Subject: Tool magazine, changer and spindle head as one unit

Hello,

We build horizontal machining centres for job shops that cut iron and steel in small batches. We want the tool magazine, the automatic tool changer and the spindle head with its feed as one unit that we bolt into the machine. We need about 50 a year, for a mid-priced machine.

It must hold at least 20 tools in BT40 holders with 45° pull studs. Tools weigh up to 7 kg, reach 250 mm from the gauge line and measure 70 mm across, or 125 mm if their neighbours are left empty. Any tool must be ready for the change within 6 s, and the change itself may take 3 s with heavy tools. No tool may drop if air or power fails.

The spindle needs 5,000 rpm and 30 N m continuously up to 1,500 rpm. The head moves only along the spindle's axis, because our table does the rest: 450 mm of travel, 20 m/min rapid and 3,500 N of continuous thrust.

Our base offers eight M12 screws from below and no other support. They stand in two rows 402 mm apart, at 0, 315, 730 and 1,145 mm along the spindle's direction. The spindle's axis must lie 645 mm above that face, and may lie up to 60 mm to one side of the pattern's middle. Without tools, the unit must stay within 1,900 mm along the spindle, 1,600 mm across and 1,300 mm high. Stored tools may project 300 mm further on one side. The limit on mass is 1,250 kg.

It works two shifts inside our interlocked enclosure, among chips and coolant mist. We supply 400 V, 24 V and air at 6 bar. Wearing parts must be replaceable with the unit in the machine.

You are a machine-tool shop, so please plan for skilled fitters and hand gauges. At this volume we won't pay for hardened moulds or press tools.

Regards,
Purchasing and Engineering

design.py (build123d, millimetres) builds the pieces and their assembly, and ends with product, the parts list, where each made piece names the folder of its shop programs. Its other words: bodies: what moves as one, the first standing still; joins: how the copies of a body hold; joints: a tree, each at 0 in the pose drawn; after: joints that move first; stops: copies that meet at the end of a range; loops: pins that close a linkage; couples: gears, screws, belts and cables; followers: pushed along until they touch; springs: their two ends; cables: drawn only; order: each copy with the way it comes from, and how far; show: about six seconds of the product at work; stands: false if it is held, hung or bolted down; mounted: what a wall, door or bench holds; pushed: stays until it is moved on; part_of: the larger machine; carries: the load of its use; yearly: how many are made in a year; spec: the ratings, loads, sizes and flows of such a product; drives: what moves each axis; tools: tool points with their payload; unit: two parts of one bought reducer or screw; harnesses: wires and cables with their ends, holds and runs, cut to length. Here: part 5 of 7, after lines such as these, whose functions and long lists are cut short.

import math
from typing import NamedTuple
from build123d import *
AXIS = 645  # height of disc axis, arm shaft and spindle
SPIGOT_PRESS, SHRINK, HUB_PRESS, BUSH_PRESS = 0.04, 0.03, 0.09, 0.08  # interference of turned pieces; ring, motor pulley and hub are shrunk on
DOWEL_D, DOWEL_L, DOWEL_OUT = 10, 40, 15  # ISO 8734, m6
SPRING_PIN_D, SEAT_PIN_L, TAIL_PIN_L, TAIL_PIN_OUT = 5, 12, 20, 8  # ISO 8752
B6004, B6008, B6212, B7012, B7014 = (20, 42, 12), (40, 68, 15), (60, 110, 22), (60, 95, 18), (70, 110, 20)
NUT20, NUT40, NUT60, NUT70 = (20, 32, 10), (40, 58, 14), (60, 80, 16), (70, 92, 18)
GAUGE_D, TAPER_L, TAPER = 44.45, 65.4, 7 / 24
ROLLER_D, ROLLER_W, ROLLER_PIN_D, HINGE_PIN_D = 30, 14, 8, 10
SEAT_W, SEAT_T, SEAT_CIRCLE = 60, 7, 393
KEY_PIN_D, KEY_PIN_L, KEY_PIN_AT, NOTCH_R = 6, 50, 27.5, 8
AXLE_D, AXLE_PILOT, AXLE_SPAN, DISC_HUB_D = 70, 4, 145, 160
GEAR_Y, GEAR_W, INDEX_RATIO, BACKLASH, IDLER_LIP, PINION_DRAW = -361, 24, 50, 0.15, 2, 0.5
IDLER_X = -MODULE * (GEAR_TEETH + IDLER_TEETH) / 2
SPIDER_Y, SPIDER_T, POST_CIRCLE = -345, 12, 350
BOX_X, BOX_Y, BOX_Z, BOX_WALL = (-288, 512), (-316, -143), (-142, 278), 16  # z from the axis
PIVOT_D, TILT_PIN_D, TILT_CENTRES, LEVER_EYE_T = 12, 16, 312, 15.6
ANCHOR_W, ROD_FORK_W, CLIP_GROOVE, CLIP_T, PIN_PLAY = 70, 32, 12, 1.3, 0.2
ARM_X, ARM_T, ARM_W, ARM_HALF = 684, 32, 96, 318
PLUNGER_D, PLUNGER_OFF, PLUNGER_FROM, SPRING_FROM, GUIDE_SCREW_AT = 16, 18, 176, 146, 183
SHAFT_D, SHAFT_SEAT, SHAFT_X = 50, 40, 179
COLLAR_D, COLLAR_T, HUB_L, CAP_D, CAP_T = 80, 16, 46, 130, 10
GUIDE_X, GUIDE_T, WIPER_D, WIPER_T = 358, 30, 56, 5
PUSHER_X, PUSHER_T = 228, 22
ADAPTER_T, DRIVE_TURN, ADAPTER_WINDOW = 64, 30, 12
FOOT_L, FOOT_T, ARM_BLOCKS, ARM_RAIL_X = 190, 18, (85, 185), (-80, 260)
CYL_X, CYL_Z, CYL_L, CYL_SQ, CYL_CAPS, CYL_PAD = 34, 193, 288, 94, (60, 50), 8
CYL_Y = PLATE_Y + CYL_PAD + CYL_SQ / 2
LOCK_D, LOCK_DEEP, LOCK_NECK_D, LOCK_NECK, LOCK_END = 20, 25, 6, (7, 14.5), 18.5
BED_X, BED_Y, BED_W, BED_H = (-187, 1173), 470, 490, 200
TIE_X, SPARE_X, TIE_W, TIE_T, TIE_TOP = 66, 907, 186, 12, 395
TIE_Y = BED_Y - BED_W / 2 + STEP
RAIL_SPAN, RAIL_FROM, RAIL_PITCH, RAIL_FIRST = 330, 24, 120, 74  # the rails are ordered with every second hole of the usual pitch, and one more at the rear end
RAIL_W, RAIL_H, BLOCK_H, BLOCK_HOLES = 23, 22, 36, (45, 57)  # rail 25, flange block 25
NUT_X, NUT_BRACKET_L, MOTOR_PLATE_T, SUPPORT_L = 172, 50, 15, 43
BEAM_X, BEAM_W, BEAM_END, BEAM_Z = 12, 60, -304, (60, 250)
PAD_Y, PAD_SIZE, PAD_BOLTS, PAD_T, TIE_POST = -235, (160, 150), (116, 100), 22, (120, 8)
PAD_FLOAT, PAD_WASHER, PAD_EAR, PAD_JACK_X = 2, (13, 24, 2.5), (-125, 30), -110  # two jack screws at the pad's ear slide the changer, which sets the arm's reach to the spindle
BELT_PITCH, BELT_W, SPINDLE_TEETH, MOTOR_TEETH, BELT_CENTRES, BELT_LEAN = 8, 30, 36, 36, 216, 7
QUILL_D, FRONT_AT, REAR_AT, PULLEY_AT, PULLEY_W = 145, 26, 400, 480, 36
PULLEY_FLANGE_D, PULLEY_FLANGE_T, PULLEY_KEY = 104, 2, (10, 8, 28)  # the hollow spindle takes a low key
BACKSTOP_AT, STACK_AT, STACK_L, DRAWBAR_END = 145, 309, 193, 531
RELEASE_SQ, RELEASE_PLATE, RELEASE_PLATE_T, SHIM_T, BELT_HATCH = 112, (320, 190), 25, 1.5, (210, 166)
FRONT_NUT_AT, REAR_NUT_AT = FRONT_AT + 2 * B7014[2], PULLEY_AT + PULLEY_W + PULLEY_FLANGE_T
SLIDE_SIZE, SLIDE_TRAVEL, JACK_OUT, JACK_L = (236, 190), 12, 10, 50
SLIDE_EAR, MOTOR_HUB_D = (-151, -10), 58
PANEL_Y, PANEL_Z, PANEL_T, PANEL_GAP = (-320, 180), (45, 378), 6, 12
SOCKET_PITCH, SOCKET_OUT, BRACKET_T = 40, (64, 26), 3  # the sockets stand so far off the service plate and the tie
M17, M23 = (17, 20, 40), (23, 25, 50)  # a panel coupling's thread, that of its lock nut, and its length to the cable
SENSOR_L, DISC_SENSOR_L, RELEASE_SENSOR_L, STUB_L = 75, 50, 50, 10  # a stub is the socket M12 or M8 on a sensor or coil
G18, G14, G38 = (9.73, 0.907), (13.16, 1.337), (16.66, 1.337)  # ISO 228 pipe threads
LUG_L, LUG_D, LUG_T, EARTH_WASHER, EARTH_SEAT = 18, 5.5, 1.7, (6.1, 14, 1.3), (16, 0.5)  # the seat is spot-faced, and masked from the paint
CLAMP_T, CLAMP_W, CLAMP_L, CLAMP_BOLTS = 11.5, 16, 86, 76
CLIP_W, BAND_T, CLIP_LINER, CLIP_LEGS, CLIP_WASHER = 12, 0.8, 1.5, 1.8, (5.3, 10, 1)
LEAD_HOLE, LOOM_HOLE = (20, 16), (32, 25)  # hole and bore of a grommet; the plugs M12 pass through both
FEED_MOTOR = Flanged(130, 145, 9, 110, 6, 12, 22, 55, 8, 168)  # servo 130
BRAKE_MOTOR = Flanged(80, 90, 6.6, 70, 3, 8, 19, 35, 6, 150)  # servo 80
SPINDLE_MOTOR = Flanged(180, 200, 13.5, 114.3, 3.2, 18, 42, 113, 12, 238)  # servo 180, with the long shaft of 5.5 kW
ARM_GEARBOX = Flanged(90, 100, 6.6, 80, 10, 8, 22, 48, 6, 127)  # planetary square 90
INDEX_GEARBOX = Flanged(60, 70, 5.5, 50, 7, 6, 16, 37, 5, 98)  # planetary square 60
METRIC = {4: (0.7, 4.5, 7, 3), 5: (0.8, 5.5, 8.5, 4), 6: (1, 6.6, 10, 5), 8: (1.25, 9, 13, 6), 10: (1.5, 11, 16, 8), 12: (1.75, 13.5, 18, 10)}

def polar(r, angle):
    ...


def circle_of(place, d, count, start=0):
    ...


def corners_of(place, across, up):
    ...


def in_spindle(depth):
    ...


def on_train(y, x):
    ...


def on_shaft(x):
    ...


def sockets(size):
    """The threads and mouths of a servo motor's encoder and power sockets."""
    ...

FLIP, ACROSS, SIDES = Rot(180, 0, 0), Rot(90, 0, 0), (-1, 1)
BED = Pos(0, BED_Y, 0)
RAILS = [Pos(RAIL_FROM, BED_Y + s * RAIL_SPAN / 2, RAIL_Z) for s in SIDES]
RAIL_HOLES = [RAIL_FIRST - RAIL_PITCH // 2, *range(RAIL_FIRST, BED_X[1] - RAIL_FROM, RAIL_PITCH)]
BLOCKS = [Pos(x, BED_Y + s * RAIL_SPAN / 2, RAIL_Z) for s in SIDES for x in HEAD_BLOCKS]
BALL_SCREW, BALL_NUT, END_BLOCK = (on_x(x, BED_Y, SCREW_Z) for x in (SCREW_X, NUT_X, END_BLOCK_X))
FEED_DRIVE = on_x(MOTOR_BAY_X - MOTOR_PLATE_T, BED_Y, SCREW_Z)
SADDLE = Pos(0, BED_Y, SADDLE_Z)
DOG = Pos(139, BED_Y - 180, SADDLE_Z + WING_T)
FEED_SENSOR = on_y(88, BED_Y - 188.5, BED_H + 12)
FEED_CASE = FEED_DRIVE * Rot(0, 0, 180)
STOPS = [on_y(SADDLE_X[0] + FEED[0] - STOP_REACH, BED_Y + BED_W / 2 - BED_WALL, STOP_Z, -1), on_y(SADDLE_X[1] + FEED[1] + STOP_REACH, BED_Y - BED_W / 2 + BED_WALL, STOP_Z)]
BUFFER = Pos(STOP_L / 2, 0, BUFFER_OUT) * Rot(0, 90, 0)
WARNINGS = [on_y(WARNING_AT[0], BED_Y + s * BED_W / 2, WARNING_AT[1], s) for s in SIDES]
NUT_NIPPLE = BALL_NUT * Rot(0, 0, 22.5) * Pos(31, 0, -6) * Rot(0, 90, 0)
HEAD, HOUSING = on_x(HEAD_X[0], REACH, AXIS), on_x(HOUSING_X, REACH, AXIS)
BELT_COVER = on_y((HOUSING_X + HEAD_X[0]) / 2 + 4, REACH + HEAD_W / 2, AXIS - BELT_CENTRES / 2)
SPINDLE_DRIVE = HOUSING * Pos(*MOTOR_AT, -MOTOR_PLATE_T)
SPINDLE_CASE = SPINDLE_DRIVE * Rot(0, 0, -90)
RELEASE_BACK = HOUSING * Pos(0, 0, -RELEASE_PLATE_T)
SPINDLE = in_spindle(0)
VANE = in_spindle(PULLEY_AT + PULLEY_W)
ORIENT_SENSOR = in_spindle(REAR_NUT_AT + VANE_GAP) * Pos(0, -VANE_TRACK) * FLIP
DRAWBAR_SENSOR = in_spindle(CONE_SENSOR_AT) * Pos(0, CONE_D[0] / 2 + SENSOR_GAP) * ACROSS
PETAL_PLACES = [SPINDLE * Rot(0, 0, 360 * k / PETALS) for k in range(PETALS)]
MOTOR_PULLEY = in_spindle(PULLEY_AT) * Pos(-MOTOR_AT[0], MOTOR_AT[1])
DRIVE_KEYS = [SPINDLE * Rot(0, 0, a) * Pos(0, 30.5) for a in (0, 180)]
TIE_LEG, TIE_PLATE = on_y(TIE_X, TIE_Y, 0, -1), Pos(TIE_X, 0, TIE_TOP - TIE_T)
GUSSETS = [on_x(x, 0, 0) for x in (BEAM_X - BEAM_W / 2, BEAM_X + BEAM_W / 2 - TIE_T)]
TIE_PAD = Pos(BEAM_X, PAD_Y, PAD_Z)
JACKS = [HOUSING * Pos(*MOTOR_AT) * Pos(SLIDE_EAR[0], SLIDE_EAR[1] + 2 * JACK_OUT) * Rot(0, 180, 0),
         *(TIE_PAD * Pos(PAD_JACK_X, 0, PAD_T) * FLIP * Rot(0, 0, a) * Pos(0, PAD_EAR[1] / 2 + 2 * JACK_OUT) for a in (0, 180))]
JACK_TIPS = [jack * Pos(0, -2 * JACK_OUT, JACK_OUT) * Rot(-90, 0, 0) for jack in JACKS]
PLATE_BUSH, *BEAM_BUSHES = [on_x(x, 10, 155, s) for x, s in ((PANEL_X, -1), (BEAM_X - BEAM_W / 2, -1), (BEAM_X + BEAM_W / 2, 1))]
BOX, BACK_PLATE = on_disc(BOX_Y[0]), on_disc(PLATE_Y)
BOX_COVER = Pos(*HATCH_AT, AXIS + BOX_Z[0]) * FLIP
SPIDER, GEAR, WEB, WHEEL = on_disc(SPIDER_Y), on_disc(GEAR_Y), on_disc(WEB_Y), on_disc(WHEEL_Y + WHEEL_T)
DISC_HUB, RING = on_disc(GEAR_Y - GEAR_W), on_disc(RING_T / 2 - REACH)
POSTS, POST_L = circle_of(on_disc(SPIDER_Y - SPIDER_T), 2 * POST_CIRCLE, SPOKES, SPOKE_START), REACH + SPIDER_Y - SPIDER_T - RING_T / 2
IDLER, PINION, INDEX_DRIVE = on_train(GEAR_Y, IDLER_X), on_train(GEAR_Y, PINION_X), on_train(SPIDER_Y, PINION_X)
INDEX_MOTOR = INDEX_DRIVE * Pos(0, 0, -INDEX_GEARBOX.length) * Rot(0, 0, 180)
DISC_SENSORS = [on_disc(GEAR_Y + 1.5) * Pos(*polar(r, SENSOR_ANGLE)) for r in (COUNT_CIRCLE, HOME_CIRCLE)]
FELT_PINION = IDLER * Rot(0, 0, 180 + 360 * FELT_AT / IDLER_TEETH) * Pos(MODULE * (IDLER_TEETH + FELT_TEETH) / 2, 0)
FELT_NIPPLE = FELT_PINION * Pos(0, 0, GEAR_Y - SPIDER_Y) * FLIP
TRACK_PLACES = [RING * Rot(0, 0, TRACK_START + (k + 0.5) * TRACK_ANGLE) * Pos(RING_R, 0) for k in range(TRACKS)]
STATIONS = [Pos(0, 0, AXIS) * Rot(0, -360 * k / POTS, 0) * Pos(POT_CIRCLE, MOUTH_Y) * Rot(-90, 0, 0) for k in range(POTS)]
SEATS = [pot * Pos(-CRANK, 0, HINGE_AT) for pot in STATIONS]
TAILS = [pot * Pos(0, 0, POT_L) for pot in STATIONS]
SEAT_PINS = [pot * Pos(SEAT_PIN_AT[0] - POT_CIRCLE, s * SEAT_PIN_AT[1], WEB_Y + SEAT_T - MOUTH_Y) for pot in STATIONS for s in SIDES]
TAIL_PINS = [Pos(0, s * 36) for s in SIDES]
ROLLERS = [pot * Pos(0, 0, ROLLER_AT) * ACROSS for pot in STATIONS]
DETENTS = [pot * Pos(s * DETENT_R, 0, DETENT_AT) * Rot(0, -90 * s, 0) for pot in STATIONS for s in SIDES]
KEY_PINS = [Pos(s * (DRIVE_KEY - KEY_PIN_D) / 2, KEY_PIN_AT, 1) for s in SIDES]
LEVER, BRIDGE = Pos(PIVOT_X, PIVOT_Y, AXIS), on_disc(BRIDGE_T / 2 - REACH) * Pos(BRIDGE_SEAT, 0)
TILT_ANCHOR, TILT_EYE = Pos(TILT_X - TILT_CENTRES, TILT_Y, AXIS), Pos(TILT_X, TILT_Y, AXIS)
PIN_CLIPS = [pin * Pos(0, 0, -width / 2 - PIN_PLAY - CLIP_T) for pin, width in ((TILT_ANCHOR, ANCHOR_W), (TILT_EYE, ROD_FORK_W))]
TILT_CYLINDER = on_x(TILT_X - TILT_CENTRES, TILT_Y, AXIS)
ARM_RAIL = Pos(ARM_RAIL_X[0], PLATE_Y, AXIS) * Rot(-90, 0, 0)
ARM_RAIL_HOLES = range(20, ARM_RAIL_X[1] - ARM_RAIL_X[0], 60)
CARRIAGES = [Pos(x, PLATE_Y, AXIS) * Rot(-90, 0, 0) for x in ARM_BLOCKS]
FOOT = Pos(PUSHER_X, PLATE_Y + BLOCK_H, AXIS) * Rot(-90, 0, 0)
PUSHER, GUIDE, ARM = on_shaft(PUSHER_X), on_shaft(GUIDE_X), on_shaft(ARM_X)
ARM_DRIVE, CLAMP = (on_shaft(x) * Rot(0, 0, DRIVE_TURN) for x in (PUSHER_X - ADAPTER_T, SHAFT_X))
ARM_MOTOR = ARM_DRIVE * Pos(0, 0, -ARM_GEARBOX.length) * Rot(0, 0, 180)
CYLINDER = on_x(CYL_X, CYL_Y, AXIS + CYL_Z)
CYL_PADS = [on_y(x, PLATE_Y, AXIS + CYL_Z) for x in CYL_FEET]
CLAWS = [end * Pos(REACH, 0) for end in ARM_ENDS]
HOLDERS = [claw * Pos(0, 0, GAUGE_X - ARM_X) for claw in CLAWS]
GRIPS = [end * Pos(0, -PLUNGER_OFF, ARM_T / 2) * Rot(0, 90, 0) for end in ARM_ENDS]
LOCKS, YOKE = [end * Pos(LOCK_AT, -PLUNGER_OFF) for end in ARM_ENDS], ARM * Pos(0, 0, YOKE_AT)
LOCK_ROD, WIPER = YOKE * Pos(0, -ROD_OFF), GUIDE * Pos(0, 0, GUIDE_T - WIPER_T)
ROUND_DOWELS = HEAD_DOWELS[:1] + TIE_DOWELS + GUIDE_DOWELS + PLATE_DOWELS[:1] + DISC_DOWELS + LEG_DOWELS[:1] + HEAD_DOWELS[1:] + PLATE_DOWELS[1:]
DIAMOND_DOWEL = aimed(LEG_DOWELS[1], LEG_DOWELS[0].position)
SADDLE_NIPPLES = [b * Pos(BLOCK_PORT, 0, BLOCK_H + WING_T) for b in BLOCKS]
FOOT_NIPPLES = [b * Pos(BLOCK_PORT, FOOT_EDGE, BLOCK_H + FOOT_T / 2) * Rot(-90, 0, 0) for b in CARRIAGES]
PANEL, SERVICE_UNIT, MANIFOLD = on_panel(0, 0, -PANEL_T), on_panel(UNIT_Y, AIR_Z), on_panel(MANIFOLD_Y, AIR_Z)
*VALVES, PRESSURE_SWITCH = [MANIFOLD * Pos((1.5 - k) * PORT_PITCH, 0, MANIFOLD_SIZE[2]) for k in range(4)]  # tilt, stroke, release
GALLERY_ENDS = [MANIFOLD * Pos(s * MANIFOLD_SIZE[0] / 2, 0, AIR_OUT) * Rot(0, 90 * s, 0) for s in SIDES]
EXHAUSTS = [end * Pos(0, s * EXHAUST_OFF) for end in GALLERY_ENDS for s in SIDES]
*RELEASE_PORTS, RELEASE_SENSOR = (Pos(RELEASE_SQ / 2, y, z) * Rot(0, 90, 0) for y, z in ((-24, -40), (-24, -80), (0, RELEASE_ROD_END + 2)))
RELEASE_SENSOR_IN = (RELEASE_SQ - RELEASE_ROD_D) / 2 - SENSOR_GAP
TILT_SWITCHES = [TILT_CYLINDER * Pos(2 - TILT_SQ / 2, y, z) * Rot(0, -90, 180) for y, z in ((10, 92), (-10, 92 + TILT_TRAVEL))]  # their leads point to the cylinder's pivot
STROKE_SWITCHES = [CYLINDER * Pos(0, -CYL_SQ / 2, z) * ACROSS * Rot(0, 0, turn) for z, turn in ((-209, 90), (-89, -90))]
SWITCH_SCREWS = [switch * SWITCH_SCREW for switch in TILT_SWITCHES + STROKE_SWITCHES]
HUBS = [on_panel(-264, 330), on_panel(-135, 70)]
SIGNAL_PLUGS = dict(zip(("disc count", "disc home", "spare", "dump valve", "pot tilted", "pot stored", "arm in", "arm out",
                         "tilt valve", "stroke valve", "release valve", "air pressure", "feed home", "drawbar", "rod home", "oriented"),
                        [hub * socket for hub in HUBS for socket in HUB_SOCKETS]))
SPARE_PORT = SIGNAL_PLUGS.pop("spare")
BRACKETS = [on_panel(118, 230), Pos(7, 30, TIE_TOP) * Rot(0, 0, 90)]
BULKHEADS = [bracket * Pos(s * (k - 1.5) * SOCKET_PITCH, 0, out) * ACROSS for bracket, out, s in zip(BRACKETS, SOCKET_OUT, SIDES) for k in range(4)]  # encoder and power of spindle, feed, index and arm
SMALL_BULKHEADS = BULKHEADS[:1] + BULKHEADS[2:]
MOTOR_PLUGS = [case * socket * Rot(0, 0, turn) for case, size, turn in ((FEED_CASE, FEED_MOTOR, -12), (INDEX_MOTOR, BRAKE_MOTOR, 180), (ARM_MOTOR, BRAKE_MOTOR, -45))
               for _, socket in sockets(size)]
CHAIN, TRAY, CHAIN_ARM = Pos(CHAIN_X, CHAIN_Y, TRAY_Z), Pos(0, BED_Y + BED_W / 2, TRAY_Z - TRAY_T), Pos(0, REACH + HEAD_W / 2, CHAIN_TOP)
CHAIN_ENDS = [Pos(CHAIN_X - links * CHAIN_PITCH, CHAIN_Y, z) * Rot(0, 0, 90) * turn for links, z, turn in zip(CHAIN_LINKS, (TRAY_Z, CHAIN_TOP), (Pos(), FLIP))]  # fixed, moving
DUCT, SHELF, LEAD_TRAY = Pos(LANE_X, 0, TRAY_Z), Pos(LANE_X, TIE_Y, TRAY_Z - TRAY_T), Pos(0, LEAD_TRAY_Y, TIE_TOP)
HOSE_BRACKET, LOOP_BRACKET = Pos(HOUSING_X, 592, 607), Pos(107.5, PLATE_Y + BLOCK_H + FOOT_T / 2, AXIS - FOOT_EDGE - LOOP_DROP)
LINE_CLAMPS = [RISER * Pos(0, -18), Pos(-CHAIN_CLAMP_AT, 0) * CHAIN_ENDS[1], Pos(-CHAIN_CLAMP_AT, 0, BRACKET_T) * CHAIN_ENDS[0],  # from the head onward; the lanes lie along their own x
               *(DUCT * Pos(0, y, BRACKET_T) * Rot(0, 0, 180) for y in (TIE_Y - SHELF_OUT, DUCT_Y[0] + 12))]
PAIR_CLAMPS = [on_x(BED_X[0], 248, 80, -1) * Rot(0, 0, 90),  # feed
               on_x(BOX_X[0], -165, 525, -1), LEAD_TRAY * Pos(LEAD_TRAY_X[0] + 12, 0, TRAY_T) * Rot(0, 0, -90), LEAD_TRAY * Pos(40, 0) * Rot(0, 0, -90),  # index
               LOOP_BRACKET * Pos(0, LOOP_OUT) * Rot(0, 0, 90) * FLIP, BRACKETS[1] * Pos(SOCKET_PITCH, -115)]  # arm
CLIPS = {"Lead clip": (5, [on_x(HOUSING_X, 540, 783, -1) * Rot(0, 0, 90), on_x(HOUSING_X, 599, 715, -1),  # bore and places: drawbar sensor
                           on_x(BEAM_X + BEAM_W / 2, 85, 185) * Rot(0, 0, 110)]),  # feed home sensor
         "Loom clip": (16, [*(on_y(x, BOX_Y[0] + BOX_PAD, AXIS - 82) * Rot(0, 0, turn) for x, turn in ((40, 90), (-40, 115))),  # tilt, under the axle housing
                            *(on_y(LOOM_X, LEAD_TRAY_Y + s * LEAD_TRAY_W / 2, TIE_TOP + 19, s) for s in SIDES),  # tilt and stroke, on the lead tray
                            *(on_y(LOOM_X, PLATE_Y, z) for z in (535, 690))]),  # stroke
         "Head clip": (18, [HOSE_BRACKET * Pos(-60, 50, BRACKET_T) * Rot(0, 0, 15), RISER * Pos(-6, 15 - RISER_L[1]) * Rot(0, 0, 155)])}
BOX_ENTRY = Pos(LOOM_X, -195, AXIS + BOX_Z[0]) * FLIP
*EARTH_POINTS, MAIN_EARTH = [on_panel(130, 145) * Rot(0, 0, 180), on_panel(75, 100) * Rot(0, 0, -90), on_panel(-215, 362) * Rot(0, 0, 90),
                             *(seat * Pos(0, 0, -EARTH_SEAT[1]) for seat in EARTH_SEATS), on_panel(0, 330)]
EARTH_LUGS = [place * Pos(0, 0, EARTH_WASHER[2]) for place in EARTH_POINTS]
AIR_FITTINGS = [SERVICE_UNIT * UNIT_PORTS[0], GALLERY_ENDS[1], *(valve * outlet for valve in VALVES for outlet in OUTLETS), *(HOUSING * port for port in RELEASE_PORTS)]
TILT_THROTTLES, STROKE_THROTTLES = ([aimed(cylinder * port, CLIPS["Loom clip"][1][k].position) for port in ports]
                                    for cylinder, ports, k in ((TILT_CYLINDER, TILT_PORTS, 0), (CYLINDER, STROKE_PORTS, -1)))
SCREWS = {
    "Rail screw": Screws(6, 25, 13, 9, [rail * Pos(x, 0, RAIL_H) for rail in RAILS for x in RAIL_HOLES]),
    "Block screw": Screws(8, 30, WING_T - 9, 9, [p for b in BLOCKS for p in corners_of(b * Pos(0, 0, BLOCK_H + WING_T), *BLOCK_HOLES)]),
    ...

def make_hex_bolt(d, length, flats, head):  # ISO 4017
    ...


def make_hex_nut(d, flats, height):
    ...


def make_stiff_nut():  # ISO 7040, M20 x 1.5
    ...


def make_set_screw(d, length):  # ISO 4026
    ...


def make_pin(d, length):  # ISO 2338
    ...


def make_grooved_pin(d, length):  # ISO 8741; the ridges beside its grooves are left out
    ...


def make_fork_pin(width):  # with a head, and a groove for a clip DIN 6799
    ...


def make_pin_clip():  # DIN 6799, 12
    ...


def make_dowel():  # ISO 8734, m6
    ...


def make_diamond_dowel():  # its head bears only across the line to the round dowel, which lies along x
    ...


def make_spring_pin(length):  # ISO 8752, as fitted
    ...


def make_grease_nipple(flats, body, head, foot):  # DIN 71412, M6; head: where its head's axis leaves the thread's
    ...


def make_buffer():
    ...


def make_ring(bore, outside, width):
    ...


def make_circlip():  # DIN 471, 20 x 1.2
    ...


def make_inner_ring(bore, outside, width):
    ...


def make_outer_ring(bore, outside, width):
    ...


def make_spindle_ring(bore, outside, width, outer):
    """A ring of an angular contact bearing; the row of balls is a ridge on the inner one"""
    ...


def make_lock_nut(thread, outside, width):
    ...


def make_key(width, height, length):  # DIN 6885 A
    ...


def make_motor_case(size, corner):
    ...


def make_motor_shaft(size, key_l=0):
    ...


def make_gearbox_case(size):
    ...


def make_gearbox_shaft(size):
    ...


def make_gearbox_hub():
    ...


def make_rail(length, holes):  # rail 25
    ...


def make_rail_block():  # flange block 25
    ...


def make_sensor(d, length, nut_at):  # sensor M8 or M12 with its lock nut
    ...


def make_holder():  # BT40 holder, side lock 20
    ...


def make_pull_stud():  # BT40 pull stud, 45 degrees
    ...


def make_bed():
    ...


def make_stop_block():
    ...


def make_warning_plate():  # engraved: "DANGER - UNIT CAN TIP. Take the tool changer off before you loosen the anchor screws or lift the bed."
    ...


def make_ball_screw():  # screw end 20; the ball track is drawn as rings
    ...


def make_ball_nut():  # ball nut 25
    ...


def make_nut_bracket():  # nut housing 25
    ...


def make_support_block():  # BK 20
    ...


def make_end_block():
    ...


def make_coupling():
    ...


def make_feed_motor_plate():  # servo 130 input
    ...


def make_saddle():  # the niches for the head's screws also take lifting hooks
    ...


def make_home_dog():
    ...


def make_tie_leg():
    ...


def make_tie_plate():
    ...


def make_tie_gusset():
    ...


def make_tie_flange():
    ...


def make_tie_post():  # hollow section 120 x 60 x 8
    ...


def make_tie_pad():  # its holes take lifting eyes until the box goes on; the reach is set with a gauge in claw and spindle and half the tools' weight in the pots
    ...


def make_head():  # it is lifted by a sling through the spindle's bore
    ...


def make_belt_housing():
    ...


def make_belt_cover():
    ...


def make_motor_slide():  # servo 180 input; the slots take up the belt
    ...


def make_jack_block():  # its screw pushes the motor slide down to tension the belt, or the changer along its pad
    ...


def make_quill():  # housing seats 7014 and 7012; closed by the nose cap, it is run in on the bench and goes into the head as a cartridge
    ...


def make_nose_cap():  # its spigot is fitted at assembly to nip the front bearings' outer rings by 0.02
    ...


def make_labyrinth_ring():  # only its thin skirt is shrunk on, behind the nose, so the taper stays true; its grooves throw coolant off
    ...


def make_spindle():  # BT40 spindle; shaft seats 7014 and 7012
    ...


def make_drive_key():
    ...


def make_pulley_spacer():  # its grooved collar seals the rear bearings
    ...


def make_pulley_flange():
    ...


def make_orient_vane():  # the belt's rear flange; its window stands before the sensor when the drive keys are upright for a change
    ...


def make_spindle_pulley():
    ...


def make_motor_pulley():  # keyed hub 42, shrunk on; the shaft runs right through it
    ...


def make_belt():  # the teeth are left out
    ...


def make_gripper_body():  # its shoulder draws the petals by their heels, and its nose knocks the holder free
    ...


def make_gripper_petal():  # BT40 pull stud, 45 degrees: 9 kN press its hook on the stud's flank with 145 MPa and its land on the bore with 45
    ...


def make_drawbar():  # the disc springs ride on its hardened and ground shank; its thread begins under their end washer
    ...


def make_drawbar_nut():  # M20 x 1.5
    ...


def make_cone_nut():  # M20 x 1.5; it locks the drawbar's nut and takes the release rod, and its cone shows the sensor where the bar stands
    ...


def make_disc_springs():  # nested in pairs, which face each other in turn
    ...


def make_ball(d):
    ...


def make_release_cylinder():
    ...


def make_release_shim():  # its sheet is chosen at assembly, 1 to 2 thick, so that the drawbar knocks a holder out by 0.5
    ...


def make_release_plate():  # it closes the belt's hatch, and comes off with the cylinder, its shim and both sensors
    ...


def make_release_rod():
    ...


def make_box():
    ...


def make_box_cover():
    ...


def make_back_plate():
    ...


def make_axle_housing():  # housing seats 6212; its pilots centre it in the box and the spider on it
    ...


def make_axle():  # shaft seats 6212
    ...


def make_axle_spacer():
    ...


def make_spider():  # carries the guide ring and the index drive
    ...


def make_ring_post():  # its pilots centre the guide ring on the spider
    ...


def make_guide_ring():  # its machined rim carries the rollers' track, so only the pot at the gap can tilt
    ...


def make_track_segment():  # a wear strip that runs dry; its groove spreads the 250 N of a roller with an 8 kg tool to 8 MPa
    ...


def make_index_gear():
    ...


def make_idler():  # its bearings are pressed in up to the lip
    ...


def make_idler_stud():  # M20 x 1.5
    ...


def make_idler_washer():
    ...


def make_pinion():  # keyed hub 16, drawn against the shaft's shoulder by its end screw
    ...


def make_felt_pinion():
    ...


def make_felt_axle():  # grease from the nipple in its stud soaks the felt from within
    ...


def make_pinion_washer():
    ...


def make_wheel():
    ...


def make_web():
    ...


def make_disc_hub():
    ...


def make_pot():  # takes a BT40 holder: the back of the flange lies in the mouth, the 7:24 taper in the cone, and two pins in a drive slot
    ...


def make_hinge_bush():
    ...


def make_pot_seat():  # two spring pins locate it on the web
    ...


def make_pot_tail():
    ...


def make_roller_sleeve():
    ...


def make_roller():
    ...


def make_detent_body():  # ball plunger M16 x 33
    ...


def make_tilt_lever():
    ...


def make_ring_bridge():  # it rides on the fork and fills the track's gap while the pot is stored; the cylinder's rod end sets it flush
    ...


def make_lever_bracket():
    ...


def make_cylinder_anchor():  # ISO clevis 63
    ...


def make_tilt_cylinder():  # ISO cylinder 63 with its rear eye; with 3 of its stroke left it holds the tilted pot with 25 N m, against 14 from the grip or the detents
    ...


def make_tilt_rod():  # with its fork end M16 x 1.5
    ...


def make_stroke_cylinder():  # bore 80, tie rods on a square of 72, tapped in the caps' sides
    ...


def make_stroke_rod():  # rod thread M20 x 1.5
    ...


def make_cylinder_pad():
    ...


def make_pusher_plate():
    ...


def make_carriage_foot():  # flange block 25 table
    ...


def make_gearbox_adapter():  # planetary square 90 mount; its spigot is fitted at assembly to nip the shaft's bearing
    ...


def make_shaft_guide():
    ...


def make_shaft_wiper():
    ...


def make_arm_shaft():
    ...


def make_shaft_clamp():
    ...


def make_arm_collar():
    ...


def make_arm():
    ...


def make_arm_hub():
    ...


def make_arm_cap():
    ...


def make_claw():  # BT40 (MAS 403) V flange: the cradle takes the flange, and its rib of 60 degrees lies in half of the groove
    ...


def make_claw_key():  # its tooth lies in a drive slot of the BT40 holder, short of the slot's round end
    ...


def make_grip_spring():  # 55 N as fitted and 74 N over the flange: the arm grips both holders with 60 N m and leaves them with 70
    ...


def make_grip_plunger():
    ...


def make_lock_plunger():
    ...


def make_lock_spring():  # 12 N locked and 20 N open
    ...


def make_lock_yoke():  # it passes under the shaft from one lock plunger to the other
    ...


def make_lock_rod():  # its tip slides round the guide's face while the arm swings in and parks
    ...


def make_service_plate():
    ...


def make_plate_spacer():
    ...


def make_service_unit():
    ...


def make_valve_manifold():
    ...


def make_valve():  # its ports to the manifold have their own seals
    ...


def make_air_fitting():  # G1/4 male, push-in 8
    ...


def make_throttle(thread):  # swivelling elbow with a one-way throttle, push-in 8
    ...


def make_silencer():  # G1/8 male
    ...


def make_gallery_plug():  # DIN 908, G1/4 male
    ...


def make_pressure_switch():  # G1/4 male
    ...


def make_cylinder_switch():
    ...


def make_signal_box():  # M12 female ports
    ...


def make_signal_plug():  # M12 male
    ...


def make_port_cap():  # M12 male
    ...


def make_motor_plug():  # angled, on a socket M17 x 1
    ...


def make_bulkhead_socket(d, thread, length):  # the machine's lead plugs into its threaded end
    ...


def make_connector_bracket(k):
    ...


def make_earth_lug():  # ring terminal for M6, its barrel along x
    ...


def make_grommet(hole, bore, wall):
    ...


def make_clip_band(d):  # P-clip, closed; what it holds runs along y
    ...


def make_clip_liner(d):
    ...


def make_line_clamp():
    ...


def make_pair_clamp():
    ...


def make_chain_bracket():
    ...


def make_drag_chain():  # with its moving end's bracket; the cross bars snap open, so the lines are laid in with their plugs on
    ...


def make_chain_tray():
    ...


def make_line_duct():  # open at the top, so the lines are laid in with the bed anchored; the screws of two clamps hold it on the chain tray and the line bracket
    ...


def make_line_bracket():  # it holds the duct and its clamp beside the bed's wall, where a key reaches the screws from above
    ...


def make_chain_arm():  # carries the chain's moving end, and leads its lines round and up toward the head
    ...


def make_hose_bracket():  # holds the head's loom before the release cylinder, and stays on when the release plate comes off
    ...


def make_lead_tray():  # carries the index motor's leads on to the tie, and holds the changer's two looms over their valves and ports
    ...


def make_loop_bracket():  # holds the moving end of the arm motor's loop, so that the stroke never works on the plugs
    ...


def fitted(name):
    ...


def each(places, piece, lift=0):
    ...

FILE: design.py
def halves(clamps):
    return [clamp * half for clamp in clamps for half in (Pos(), Pos(0, 0, 2 * CLAMP_T) * FLIP)]


def clips(name, make):
    d, places = CLIPS[name]
    return each(places, make(d))


if __name__ == "__main__":
    front_pair = [in_spindle(FRONT_AT + k * B7014[2]) for k in range(2)]
    rear_pair = [in_spindle(REAR_AT + k * B7012[2]) for k in range(2)]
    axle_pair = [SPIDER * Pos(0, 0, -z) for z in (B6212[2], AXLE_SPAN)]
    idler_pair = [IDLER * Pos(0, 0, k * B6004[2]) for k in range(2)]
    assembly = Compound(children=[
        BED * make_bed(),  # Bed-1
        *each(RAILS, make_rail(BED_X[1] - RAIL_FROM, RAIL_HOLES)),  # Rail
        *each(BLOCKS, make_rail_block()),  # Rail block
        *fitted("Rail screw"),  # Rail screw
        BALL_SCREW * make_ball_screw(),  # Ball screw-1
        BALL_NUT * make_ball_nut(),  # Ball nut-1
        *fitted("Ball nut screw"),  # Ball nut screw

        NUT_NIPPLE * make_grease_nipple(9, 12.5, Pos(0, 0, 8) * Rot(0, 90, 0), 4.5),  # Ball nut nipple-1
        BALL_NUT * make_nut_bracket(),  # Nut bracket-1
        *fitted("Nut bracket screw"),  # Nut bracket screw
        BALL_SCREW * make_support_block(),  # Support block-1
        BALL_SCREW * FLIP * make_ring(20, 28, SUPPORT_L),  # Support inner rings-1
        BALL_SCREW * FLIP * Pos(0, 0, SUPPORT_L) * make_lock_nut(*NUT20),  # Support lock nut-1
        *fitted("Support screw"),  # Support screw
        END_BLOCK * make_end_block(),  # End block-1
        END_BLOCK * Pos(0, 0, 4) * make_outer_ring(*B6004),  # End bearing outer-1
        END_BLOCK * Pos(0, 0, 4) * make_inner_ring(*B6004),  # End bearing inner-1
        END_BLOCK * Pos(0, 0, 4 + B6004[2]) * make_circlip(),  # End circlip-1
        *fitted("End block screw"),  # End block screw
        FEED_DRIVE * Pos(0, 0, FEED_MOTOR.shaft_l - 22) * make_coupling(),  # Coupling-1
        FEED_DRIVE * make_feed_motor_plate(),  # Feed motor plate-1
        *fitted("Feed plate screw"),  # Feed plate screw
        FEED_CASE * make_motor_case(FEED_MOTOR, 38),  # Feed motor case-1
        FEED_DRIVE * make_motor_shaft(FEED_MOTOR),  # Feed motor shaft-1
        *fitted("Feed motor screw"),  # Feed motor screw
        SADDLE * make_saddle(),  # Saddle-1
        *fitted("Block screw"),  # Block screw
        *each([*SADDLE_NIPPLES, *FOOT_NIPPLES, FELT_NIPPLE], make_grease_nipple(7, 3, Pos(0, 0, 3), 0)),  # Grease nipple
        *each(STOPS, make_stop_block()),  # Stop block
        *each([stop * BUFFER for stop in STOPS], make_buffer()),  # Buffer
        *fitted("Stop screw"),  # Stop screw
        *each(WARNINGS, make_warning_plate()),  # Warning plate
        *fitted("Warning plate screw"),  # Warning plate screw
        *each(ROUND_DOWELS, make_dowel(), DOWEL_OUT - DOWEL_L),  # Dowel
        DIAMOND_DOWEL * Pos(0, 0, DOWEL_OUT - DOWEL_L) * make_diamond_dowel(),  # Diamond dowel-1
        DOG * make_home_dog(),  # Home dog-1
        *fitted("Dog screw"),  # Dog screw
        FEED_SENSOR * make_sensor(12, SENSOR_L, FEED_SENSOR.position.Y - TIE_Y + TIE_T),  # Feed home sensor-1
        TIE_LEG * make_tie_leg(),  # Tie leg-1
        TIE_PLATE * make_tie_plate(),  # Tie plate-1
        *each(GUSSETS, make_tie_gusset()),  # Tie gusset
        Pos(BEAM_X, 0, 0) * make_tie_flange(),  # Tie flange-1
        Pos(BEAM_X, PAD_Y, TIE_TOP) * make_tie_post(),  # Tie post-1
        TIE_PAD * make_tie_pad(),  # Tie pad-1
        *fitted("Tie leg screw"),  # Tie leg screw
        *fitted("Tie bolt"),  # Tie bolt
        *fitted("Tie pad screw"),  # Tie pad screw
        *each(SCREWS["Tie pad screw"].places, make_ring(*PAD_WASHER), -PAD_WASHER[2]),  # Tie pad washer

        HEAD * make_head(),  # Head-1
        *fitted("Head screw"),  # Head screw
        SPINDLE * make_quill(),  # Quill-1
        *fitted("Quill screw"),  # Quill screw
        SPINDLE * make_nose_cap(),  # Nose cap-1
        *fitted("Nose cap screw"),  # Nose cap screw
        SPINDLE * make_spindle(),  # Spindle-1
        SPINDLE * make_labyrinth_ring(),  # Labyrinth ring-1
        *each(DRIVE_KEYS, make_drive_key()),  # Drive key
        *fitted("Drive key screw"),  # Drive key screw
        *each(front_pair, make_spindle_ring(*B7014, outer=True)),  # Front bearing outer
        *each(front_pair, make_spindle_ring(*B7014, outer=False)),  # Front bearing inner
        in_spindle(FRONT_NUT_AT) * make_lock_nut(*NUT70),  # Front lock nut-1
        *each(rear_pair, make_spindle_ring(*B7012, outer=True)),  # Rear bearing outer
        *each(rear_pair, make_spindle_ring(*B7012, outer=False)),  # Rear bearing inner
        in_spindle(REAR_AT + 2 * B7012[2]) * make_pulley_spacer(),  # Pulley spacer-1
        in_spindle(PULLEY_AT + PULLEY_W / 2) * Pos(0, B7012[0] / 2 - 5) * make_key(*PULLEY_KEY),  # Pulley key-1
        in_spindle(PULLEY_AT) * make_spindle_pulley(),  # Spindle pulley-1
        in_spindle(PULLEY_AT - PULLEY_FLANGE_T) * make_pulley_flange(),  # Pulley flange-1
        VANE * make_orient_vane(),  # Orient vane-1
        ORIENT_SENSOR * make_sensor(12, SENSOR_L, ORIENT_SENSOR.position.X - RELEASE_BACK.position.X),  # Orient sensor-1
        in_spindle(REAR_NUT_AT) * make_lock_nut(*NUT60),  # Rear lock nut-1
        SPINDLE * Rot(0, 0, 45) * make_drawbar(),  # Drawbar-1
        SPINDLE * make_gripper_body(),  # Gripper body-1
        *each(PETAL_PLACES, make_gripper_petal()),  # Gripper petal
        in_spindle(STACK_AT) * make_disc_springs(),  # Disc spring stack-1
        in_spindle(STACK_AT + STACK_L) * make_drawbar_nut(),  # Drawbar nut-1
        SPINDLE * make_cone_nut(),  # Cone nut-1
        DRAWBAR_SENSOR * make_sensor(12, SENSOR_L, AXIS + RELEASE_PLATE[1] / 2 - DRAWBAR_SENSOR.position.Z),  # Drawbar sensor-1
        HOUSING * make_belt_housing(),  # Belt housing-1
        *fitted("Housing screw"),  # Housing screw
        BELT_COVER * make_belt_cover(),  # Belt cover-1
        *fitted("Belt cover screw"),  # Belt cover screw
        RELEASE_BACK * make_release_plate(),  # Release plate-1
        *fitted("Release plate screw"),  # Release plate screw
        RELEASE_BACK * FLIP * make_release_shim(),  # Release shim-1
        HOUSING * make_release_cylinder(),  # Release cylinder-1
        HOUSING * make_release_rod(),  # Release rod-1
        *fitted("Release screw"),  # Release screw
        SPINDLE_DRIVE * make_motor_slide(),  # Motor slide-1
        *fitted("Motor slide screw"),  # Motor slide screw
        *each(SCREWS["Motor slide screw"].places, make_ring(10.5, 20, 2), -2),  # Motor slide washer
        *each(JACKS, make_jack_block()),  # Jack block
        *fitted("Jack block screw"),  # Jack block screw
        *each(JACK_TIPS, make_hex_bolt(8, JACK_L, 13, 5.3), JACK_L),  # Jack screw
        *each(JACK_TIPS, make_hex_nut(8, 13, 6.8), 3 * JACK_OUT),  # Jack nut
        SPINDLE_CASE * make_motor_case(SPINDLE_MOTOR, 52),  # Spindle motor case-1
        SPINDLE_DRIVE * make_motor_shaft(SPINDLE_MOTOR, key_l=90),  # Spindle motor shaft-1
        *fitted("Spindle motor screw"),  # Spindle motor screw
        MOTOR_PULLEY * make_motor_pulley(),  # Motor pulley-1
        MOTOR_PULLEY * Pos(0, -MOTOR_HUB_D / 2, 1.5 * PULLEY_W) * ACROSS * make_set_screw(8, 8),  # Pulley set screw-1
        in_spindle(PULLEY_AT + (PULLEY_W - BELT_W) / 2) * Rot(0, 0, -BELT_LEAN) * make_belt(),  # Belt-1

        BOX * make_box(),  # Box-1
        BOX_COVER * make_box_cover(),  # Box cover-1
        *fitted("Box cover screw"),  # Box cover screw
        BACK_PLATE * make_back_plate(),  # Back plate-1
        *fitted("Back plate screw"),  # Back plate screw
        SPIDER * make_axle_housing(),  # Axle housing-1
        *each(axle_pair, make_outer_ring(*B6212)),  # Axle bearing outer
        *each(axle_pair, make_inner_ring(*B6212)),  # Axle bearing inner
        SPIDER * Pos(0, 0, B6212[2] - AXLE_SPAN) * make_axle_spacer(),  # Axle spacer-1
        SPIDER * make_axle(),  # Axle-1
        SPIDER * FLIP * Pos(0, 0, AXLE_SPAN) * make_lock_nut(*NUT60),  # Axle lock nut-1
        SPIDER * make_spider(),  # Spider-1
        *fitted("Spider screw"),  # Spider screw
        *each(POSTS, make_ring_post()),  # Ring post
        *fitted("Post screw"),  # Post screw
        RING * make_guide_ring(),  # Guide ring-1
        *fitted("Ring screw"),  # Ring screw
        *each(TRACK_PLACES, make_track_segment()),  # Track segment
        *fitted("Track screw"),  # Track screw
        *each(DISC_SENSORS, make_sensor(12, DISC_SENSOR_L, SPIDER_Y - GEAR_Y - 1.5)),  # Disc sensor
        GEAR * make_index_gear(),  # Index gear-1
        *fitted("Gear screw"),  # Gear screw
        IDLER * Rot(0, 0, 180) * make_idler(),  # Idler gear-1
        *each(idler_pair, make_outer_ring(*B6004)),  # Idler bearing outer
        *each(idler_pair, make_inner_ring(*B6004)),  # Idler bearing inner
        IDLER * make_idler_stud(),  # Idler stud-1
        on_train(SPIDER_Y - SPIDER_T, IDLER_X) * make_idler_washer(),  # Idler washer-1
        on_train(SPIDER_Y, IDLER_X) * FLIP * make_stiff_nut(),  # Idler nut-1
        FELT_PINION * make_felt_pinion(),  # Felt pinion-1
        FELT_PINION * make_felt_axle(),  # Felt pinion axle-1
        PINION * make_pinion(),  # Pinion-1
        INDEX_DRIVE * Pos(0, 0, INDEX_GEARBOX.shaft_l + PINION_DRAW) * make_pinion_washer(),  # Pinion washer-1
        *fitted("Pinion screw"),  # Pinion screw
        INDEX_DRIVE * make_gearbox_case(INDEX_GEARBOX),  # Index gearbox case-1
        INDEX_DRIVE * make_gearbox_shaft(INDEX_GEARBOX),  # Index gearbox shaft-1
        INDEX_MOTOR * make_gearbox_hub(),  # Index gearbox hub-1
        *fitted("Index gearbox screw"),  # Index gearbox screw
        INDEX_MOTOR * make_motor_case(BRAKE_MOTOR, 22),  # Index motor case-1
        INDEX_MOTOR * make_motor_shaft(BRAKE_MOTOR, key_l=24),  # Index motor shaft-1
        *fitted("Index motor screw"),  # Index motor screw

        WHEEL * make_wheel(),  # Wheel-1
        *fitted("Wheel screw"),  # Wheel screw
        WEB * make_web(),  # Web-1
        *fitted("Web screw"),  # Web screw
        DISC_HUB * make_disc_hub(),  # Disc hub-1
        *each(SEATS, make_pot_seat()),  # Pot seat
        *fitted("Seat screw"),  # Seat screw
        *each(SEAT_PINS, make_spring_pin(SEAT_PIN_L), -SEAT_PIN_L),  # Seat pin
        *each([seat * ACROSS for seat in SEATS], make_hinge_bush()),  # Hinge bush
        *each([seat * ACROSS for seat in SEATS], make_pin(HINGE_PIN_D, SEAT_W), -SEAT_W / 2),  # Hinge pin
        *each(STATIONS, make_pot()),  # Pot
        *each([pot * pin for pot in STATIONS for pin in KEY_PINS], make_grooved_pin(KEY_PIN_D, KEY_PIN_L)),  # Key pin
        *each(DETENTS, make_detent_body()),  # Detent body
        *each(DETENTS, make_ball(10), -1.5),  # Detent ball
        *each(TAILS, make_pot_tail()),  # Pot tail
        *fitted("Tail screw"),  # Tail screw
        *each([tail * pin for tail in TAILS for pin in TAIL_PINS], make_spring_pin(TAIL_PIN_L), TAIL_PIN_OUT - TAIL_PIN_L),  # Tail pin
        *each(ROLLERS, make_pin(ROLLER_PIN_D, 100), -50),  # Roller pin
        *each(ROLLERS, make_roller_sleeve()),  # Roller sleeve
        *each(ROLLERS, make_roller()),  # Roller

        LEVER * make_tilt_lever(),  # Tilt lever-1
        BRIDGE * make_ring_bridge(),  # Ring bridge-1
        *fitted("Bridge screw"),  # Bridge screw
        LEVER * Pos(0, 0, -10) * make_ring(PIVOT_D + 0.04, PIVOT_D + 2 + SPIGOT_PRESS, 20),  # Pivot bush-1
        TILT_EYE * Pos(0, 0, -7.5) * make_ring(TILT_PIN_D + 0.04, TILT_PIN_D + 2 + SPIGOT_PRESS, 15),  # Eye bush-1
        LEVER * make_lever_bracket(),  # Lever bracket-1
        *fitted("Lever bracket screw"),  # Lever bracket screw
        TILT_ANCHOR * make_cylinder_anchor(),  # Cylinder anchor-1
        *fitted("Anchor screw"),  # Anchor screw
        LEVER * Pos(0, 0, -25) * make_pin(PIVOT_D, 50),  # Pivot pin-1
        TILT_ANCHOR * make_fork_pin(ANCHOR_W),  # Anchor pin-1
        TILT_EYE * make_fork_pin(ROD_FORK_W),  # Rod pin-1
        *each(PIN_CLIPS, make_pin_clip()),  # Pin clip
        TILT_CYLINDER * make_tilt_cylinder(),  # Tilt cylinder-1
        TILT_CYLINDER * make_tilt_rod(),  # Tilt rod-1

        *each(CYL_PADS, make_cylinder_pad()),  # Cylinder pad
        CYLINDER * make_stroke_cylinder(),  # Stroke cylinder-1
        CYLINDER * make_stroke_rod(),  # Stroke rod-1
        *fitted("Cylinder screw"),  # Cylinder screw
        *each([PUSHER * Pos(CYL_Y, CYL_Z, z) for z in (-10, PUSHER_T)], make_hex_nut(20, 30, 10)),  # Rod nut
        ARM_RAIL * make_rail(ARM_RAIL_X[1] - ARM_RAIL_X[0], ARM_RAIL_HOLES),  # Arm rail-1
        *each(CARRIAGES, make_rail_block()),  # Arm rail block
        *fitted("Arm rail screw"),  # Arm rail screw
        FOOT * make_carriage_foot(),  # Carriage foot-1
        *fitted("Foot screw"),  # Foot screw
        PUSHER * make_pusher_plate(),  # Pusher plate-1
        *fitted("Pusher screw"),  # Pusher screw
        PUSHER * Pos(0, 0, 3) * make_outer_ring(*B6008),  # Shaft bearing outer-1
        PUSHER * Pos(0, 0, 3) * make_inner_ring(*B6008),  # Shaft bearing inner-1
        PUSHER * Pos(0, 0, 3) * FLIP * make_lock_nut(*NUT40),  # Shaft lock nut-1
        ARM_DRIVE * make_gearbox_adapter(),  # Gearbox adapter-1
        *fitted("Adapter screw"),  # Adapter screw
        CLAMP * make_shaft_clamp(),  # Shaft clamp-1
        *fitted("Shaft clamp screw"),  # Shaft clamp screw
        ARM_DRIVE * make_gearbox_case(ARM_GEARBOX),  # Arm gearbox case-1
        on_shaft(PUSHER_X - ADAPTER_T) * make_gearbox_shaft(ARM_GEARBOX),  # Arm gearbox shaft-1
        ARM_MOTOR * make_gearbox_hub(),  # Arm gearbox hub-1
        *fitted("Arm gearbox screw"),  # Arm gearbox screw
        ARM_MOTOR * make_motor_case(BRAKE_MOTOR, 22),  # Arm motor case-1
        ARM_MOTOR * make_motor_shaft(BRAKE_MOTOR, key_l=24),  # Arm motor shaft-1
        *fitted("Arm motor screw"),  # Arm motor screw
        GUIDE * make_shaft_guide(),  # Shaft guide-1
        GUIDE * make_ring(SHAFT_D + 0.04, SHAFT_D + 5, GUIDE_T - WIPER_T),  # Guide bush-1
        WIPER * make_shaft_wiper(),  # Shaft wiper-1
        *fitted("Guide screw"),  # Guide screw
        on_shaft(SHAFT_X) * make_arm_shaft(),  # Arm shaft-1
        on_shaft(ARM_X - COLLAR_T) * make_arm_collar(),  # Arm collar-1
        ARM * Pos(0, SHAFT_SEAT / 2 - 5, 26) * make_key(12, 8, 50),  # Arm key-1
        ARM * make_arm(),  # Arm-1
        on_shaft(ARM_X + ARM_T) * make_arm_hub(),  # Arm hub-1
        on_shaft(ARM_X + ARM_T + HUB_L) * make_arm_cap(),  # Arm cap-1
        on_shaft(ARM_X + ARM_T + HUB_L + CAP_T) * make_hex_bolt(12, 35, 18, 7.5),  # Cap bolt-1
        *each(CLAWS, make_claw()),  # Claw
        *fitted("Claw screw"),  # Claw screw
        *each(CLAWS, make_claw_key()),  # Claw key
        *fitted("Claw key screw"),  # Claw key screw
        *each(GRIPS, make_grip_spring(), SPRING_FROM),  # Grip spring
        *each(GRIPS, make_grip_plunger(), PLUNGER_FROM),  # Grip plunger
        *fitted("Plunger screw"),  # Plunger screw
        *each(LOCKS, make_lock_plunger()),  # Lock plunger
        *each(LOCKS, make_lock_spring(), LOCK_END),  # Lock spring
        YOKE * make_lock_yoke(),  # Lock yoke-1
        LOCK_ROD * make_lock_rod(),  # Lock rod-1
        *fitted("Yoke screw"),  # Yoke screw
        *each(HOLDERS, make_holder()),  # Holder
        *each(HOLDERS, make_pull_stud(), -TAPER_L),  # Pull stud

        PANEL * make_service_plate(),  # Service plate-1
        *each(SCREWS["Panel screw"].places, make_plate_spacer(), -PANEL_T - PANEL_GAP),  # Plate spacer
        *fitted("Panel screw"),  # Panel screw
        SERVICE_UNIT * make_service_unit(),  # Service unit-1
        *fitted("Service unit screw"),  # Service unit screw
        MANIFOLD * make_valve_manifold(),  # Valve manifold-1
        *fitted("Manifold screw"),  # Manifold screw
        *each(VALVES[:2], make_valve()),  # Impulse valve
        VALVES[2] * make_valve(),  # Release valve-1
        *fitted("Valve screw"),  # Valve screw
        *each(EXHAUSTS, make_silencer()),  # Silencer
        GALLERY_ENDS[0] * make_gallery_plug(),  # Gallery plug-1
        PRESSURE_SWITCH * make_pressure_switch(),  # Pressure switch-1
        *each(AIR_FITTINGS, make_air_fitting()),  # Air fitting
        *each(TILT_THROTTLES, make_throttle(G38)),  # Tilt throttle
        *each(STROKE_THROTTLES, make_throttle(G38)),  # Stroke throttle

        *each(TILT_SWITCHES, make_cylinder_switch()),  # Tilt switch
        *each(STROKE_SWITCHES, make_cylinder_switch()),  # Stroke switch
        *each(SWITCH_SCREWS, make_set_screw(3, 10)),  # Switch screw
        HOUSING * RELEASE_SENSOR * FLIP * Pos(0, 0, RELEASE_SENSOR_IN) * make_sensor(8, RELEASE_SENSOR_L, RELEASE_SENSOR_IN),  # Release sensor-1
        *each(HUBS, make_signal_box()),  # Signal box
        *fitted("Signal box screw"),  # Signal box screw
        *each(SIGNAL_PLUGS.values(), make_signal_plug()),  # Signal plug
        SPARE_PORT * make_port_cap(),  # Port cap-1
        BRACKETS[0] * make_connector_bracket(0),  # Socket bracket-1
        BRACKETS[1] * make_connector_bracket(1),  # Connector bracket-1
        *fitted("Bracket screw"),  # Bracket screw
        *each(BULKHEADS[::2], make_bulkhead_socket(*M17)),  # Encoder socket
        *each(BULKHEADS[3::2], make_bulkhead_socket(*M17)),  # Power socket
        *each(SMALL_BULKHEADS, make_hex_nut(M17[1], 24, 4), -BRACKET_T - 4),  # Socket nut
        BULKHEADS[1] * make_bulkhead_socket(*M23),  # Spindle power socket-1
        BULKHEADS[1] * Pos(0, 0, -BRACKET_T - 4) * make_hex_nut(M23[1], 30, 4),  # Spindle socket nut-1
        *each(MOTOR_PLUGS[::2], make_motor_plug()),  # Encoder plug
        *each(MOTOR_PLUGS[1::2], make_motor_plug()),  # Power plug
        *each([*EARTH_POINTS, MAIN_EARTH], make_ring(*EARTH_WASHER)),  # Earth washer
        *each(EARTH_LUGS, make_earth_lug()),  # Earth lug
        *fitted("Earth screw"),  # Earth screw
        *fitted("Main earth screw"),  # Main earth screw
        *each(BEAM_BUSHES, make_grommet(*LEAD_HOLE, TIE_T)),  # Beam grommet
        PLATE_BUSH * make_grommet(*LEAD_HOLE, PANEL_T),  # Plate grommet-1
        BOX_ENTRY * make_grommet(*LOOM_HOLE, BOX_WALL),  # Entry grommet-1
        TRAY * make_chain_tray(),  # Chain tray-1
        *fitted("Tray screw"),  # Tray screw
        SHELF * make_line_bracket(),  # Line bracket-1
        *fitted("Line bracket screw"),  # Line bracket screw
        DUCT * make_line_duct(),  # Line duct-1
        CHAIN * make_drag_chain(),  # Drag chain-1
        Pos(CHAIN_ENDS[0].position) * make_chain_bracket(),  # Chain bracket-1
        *fitted("Chain screw"),  # Chain screw
        CHAIN_ARM * make_chain_arm(),  # Chain arm-1
        *fitted("Chain arm screw"),  # Chain arm screw
        *each(halves(LINE_CLAMPS), make_line_clamp()),  # Line clamp
        *fitted("Line clamp screw"),  # Line clamp screw
        *each(halves(PAIR_CLAMPS), make_pair_clamp()),  # Pair clamp
        *fitted("Pair clamp screw"),  # Pair clamp screw
        HOSE_BRACKET * make_hose_bracket(),  # Hose bracket-1
        *fitted("Hose bracket screw"),  # Hose bracket screw
        LEAD_TRAY * make_lead_tray(),  # Lead tray-1
        *fitted("Lead tray screw"),  # Lead tray screw
        LOOP_BRACKET * make_loop_bracket(),  # Loop bracket-1
        *fitted("Loop bracket screw"),  # Loop bracket screw
        *clips("Lead clip", make_clip_band),  # Lead clip
        *clips("Lead clip", make_clip_liner),  # Lead clip liner
        *clips("Loom clip", make_clip_band),  # Loom clip
        *clips("Loom clip", make_clip_liner),  # Loom clip liner
        *clips("Head clip", make_clip_band),  # Head clip
        *clips("Head clip", make_clip_liner),  # Head clip liner
        *each(SCREWS["Clip screw"].places, make_ring(*CLIP_WASHER), -CLIP_WASHER[2]),  # Clip washer
        *fitted("Clip screw"),  # Clip screw
    ])


# ---------------------------------------------------------------- the product
PX, MX, PY, MY, PZ, MZ = [1, 0, 0], [-1, 0, 0], [0, 1, 0], [0, -1, 0], [0, 0, 1], [0, 0, -1]
YELLOW, LILAC, GREY, PEACH, BLUE = "#f0f096 paint", "#cfd0ee paint", "#9ea7a5 paint", "#f0d2b9 paint", "#7d78dc paint"
IRON, S235, S355, C45, ALLOY, ALU, BRONZE = "cast iron GJL-300", "mild steel S235", "structural steel S355", "steel C45", "alloy steel 42CrMo4", "aluminium 6061-T6", "phosphor bronze"


def point(place):
    return [round(v, 4) for v in place.position]


def way(place, own=(0, 0, 1)):
    return [round(v, 6) for v in (place * Pos(*own)).position - place.position]


def copies(name, count=None, first=1):
    return [f"{name}-{first + k}" for k in range(count or len(SCREWS[name].places))]


def ones(*names):
    """The only copy of each piece, or all copies of a set of screws."""
    return [copy for name in names for copy in copies(name, None if name in SCREWS else 1)]


def twos(*names, first=1):
    return [copy for name in names for copy in copies(name, 2, first)]


def thread(male, d, pitch, start, end):
    start, end = ([0, 0, v] if isinstance(v, (int, float)) else list(v) for v in (start, end))
    return {"male": male, "d": d, "pitch": pitch, "from": start, "to": end}


def nut_thread(nut, pitch, start):
    return thread(True, nut[0], pitch, start, start + nut[2])


def holes(places, d, depth):
    return [thread(False, d, METRIC[d][0], point(p), point(p * Pos(0, 0, -depth))) for p in places]


def made(name, material, finish, **more):
    return {name: {"folder": name.lower().replace(" ", "_"), "material": material, "finish": finish, **more}}


def bought(what, grams, finish="steel", material="steel", **more):
    return {"bought": what, "material": material, "finish": finish, "grams": grams, **more}


def motor(name, what, size, case, shaft):
    threads = [thread(True, d, 1, point(p), point(p * Pos(0, 0, -8))) for d, p in sockets(size) if size != SPINDLE_MOTOR]  # its straight plugs are part of its leads
    return {f"{name} case": bought(what, case, "aluminium", "aluminium and steel", threads=threads), f"{name} shaft": bought(what, shaft)}


def gearbox(name, what, size, case, shaft):
    return {f"{name} case": bought(what, case, "aluminium", "steel and aluminium", threads=holes(circle_of(FLIP * Pos(0, 0, size.length), BRAKE_MOTOR.bolts, 4, 45), 6, 15)),
            f"{name} shaft": bought(what, shaft, threads=holes([Pos(0, 0, size.shaft_l)], 5, 14)), f"{name} hub": bought(what, 180)}


def bearing(name, what, *grams):
    return {f"{name} {ring}": bought(what, grams[k], "ground steel", "bearing steel 100Cr6") if grams else {"bought": what} for k, ring in enumerate(("outer", "inner"))}


def rails(name, length):
    what = f"profile rail and carriages 25, flanged, {length} long, 26.5 kN"
    return {name: bought(what, round(3.21 * length), "ground steel", "bearing steel"),
            f"{name} block": bought(what, 590, "#7f9dab paint", "bearing steel", threads=holes(corners_of(Pos(0, 0, BLOCK_H), *BLOCK_HOLES), 8, 14))}


def put(names, side=None, travel=60, **more):
    names = names if isinstance(names, list) else [names] if names[0] == "@" or names[-1].isdigit() else ones(names)
    return {"put": names, **({"from": side, "travel": travel} if side else {}), **more}


def screw_in(name, pick=slice(None), travel=None, **more):
    screws = SCREWS[name]
    return put(copies(name)[pick], way(screws.places[pick][0]), travel or screws.length + screws.sink + 10, **more)


def screw_in_sideways(name):
    """The four screws of a gearbox come in from the side, between its flange and its motor plate."""
    screws = SCREWS[name]
    return [put(copy, path=[way(p, (0, 0, screws.length + 5)), way(p, polar(40, 45 + 90 * k))]) for k, (copy, p) in enumerate(zip(copies(name), screws.places))]


def rings(name, k=1):
    return [f"{name} outer-{k}", f"{name} inner-{k}"]


def group(name, *steps):
    return {"group": name, "steps": list(steps)}
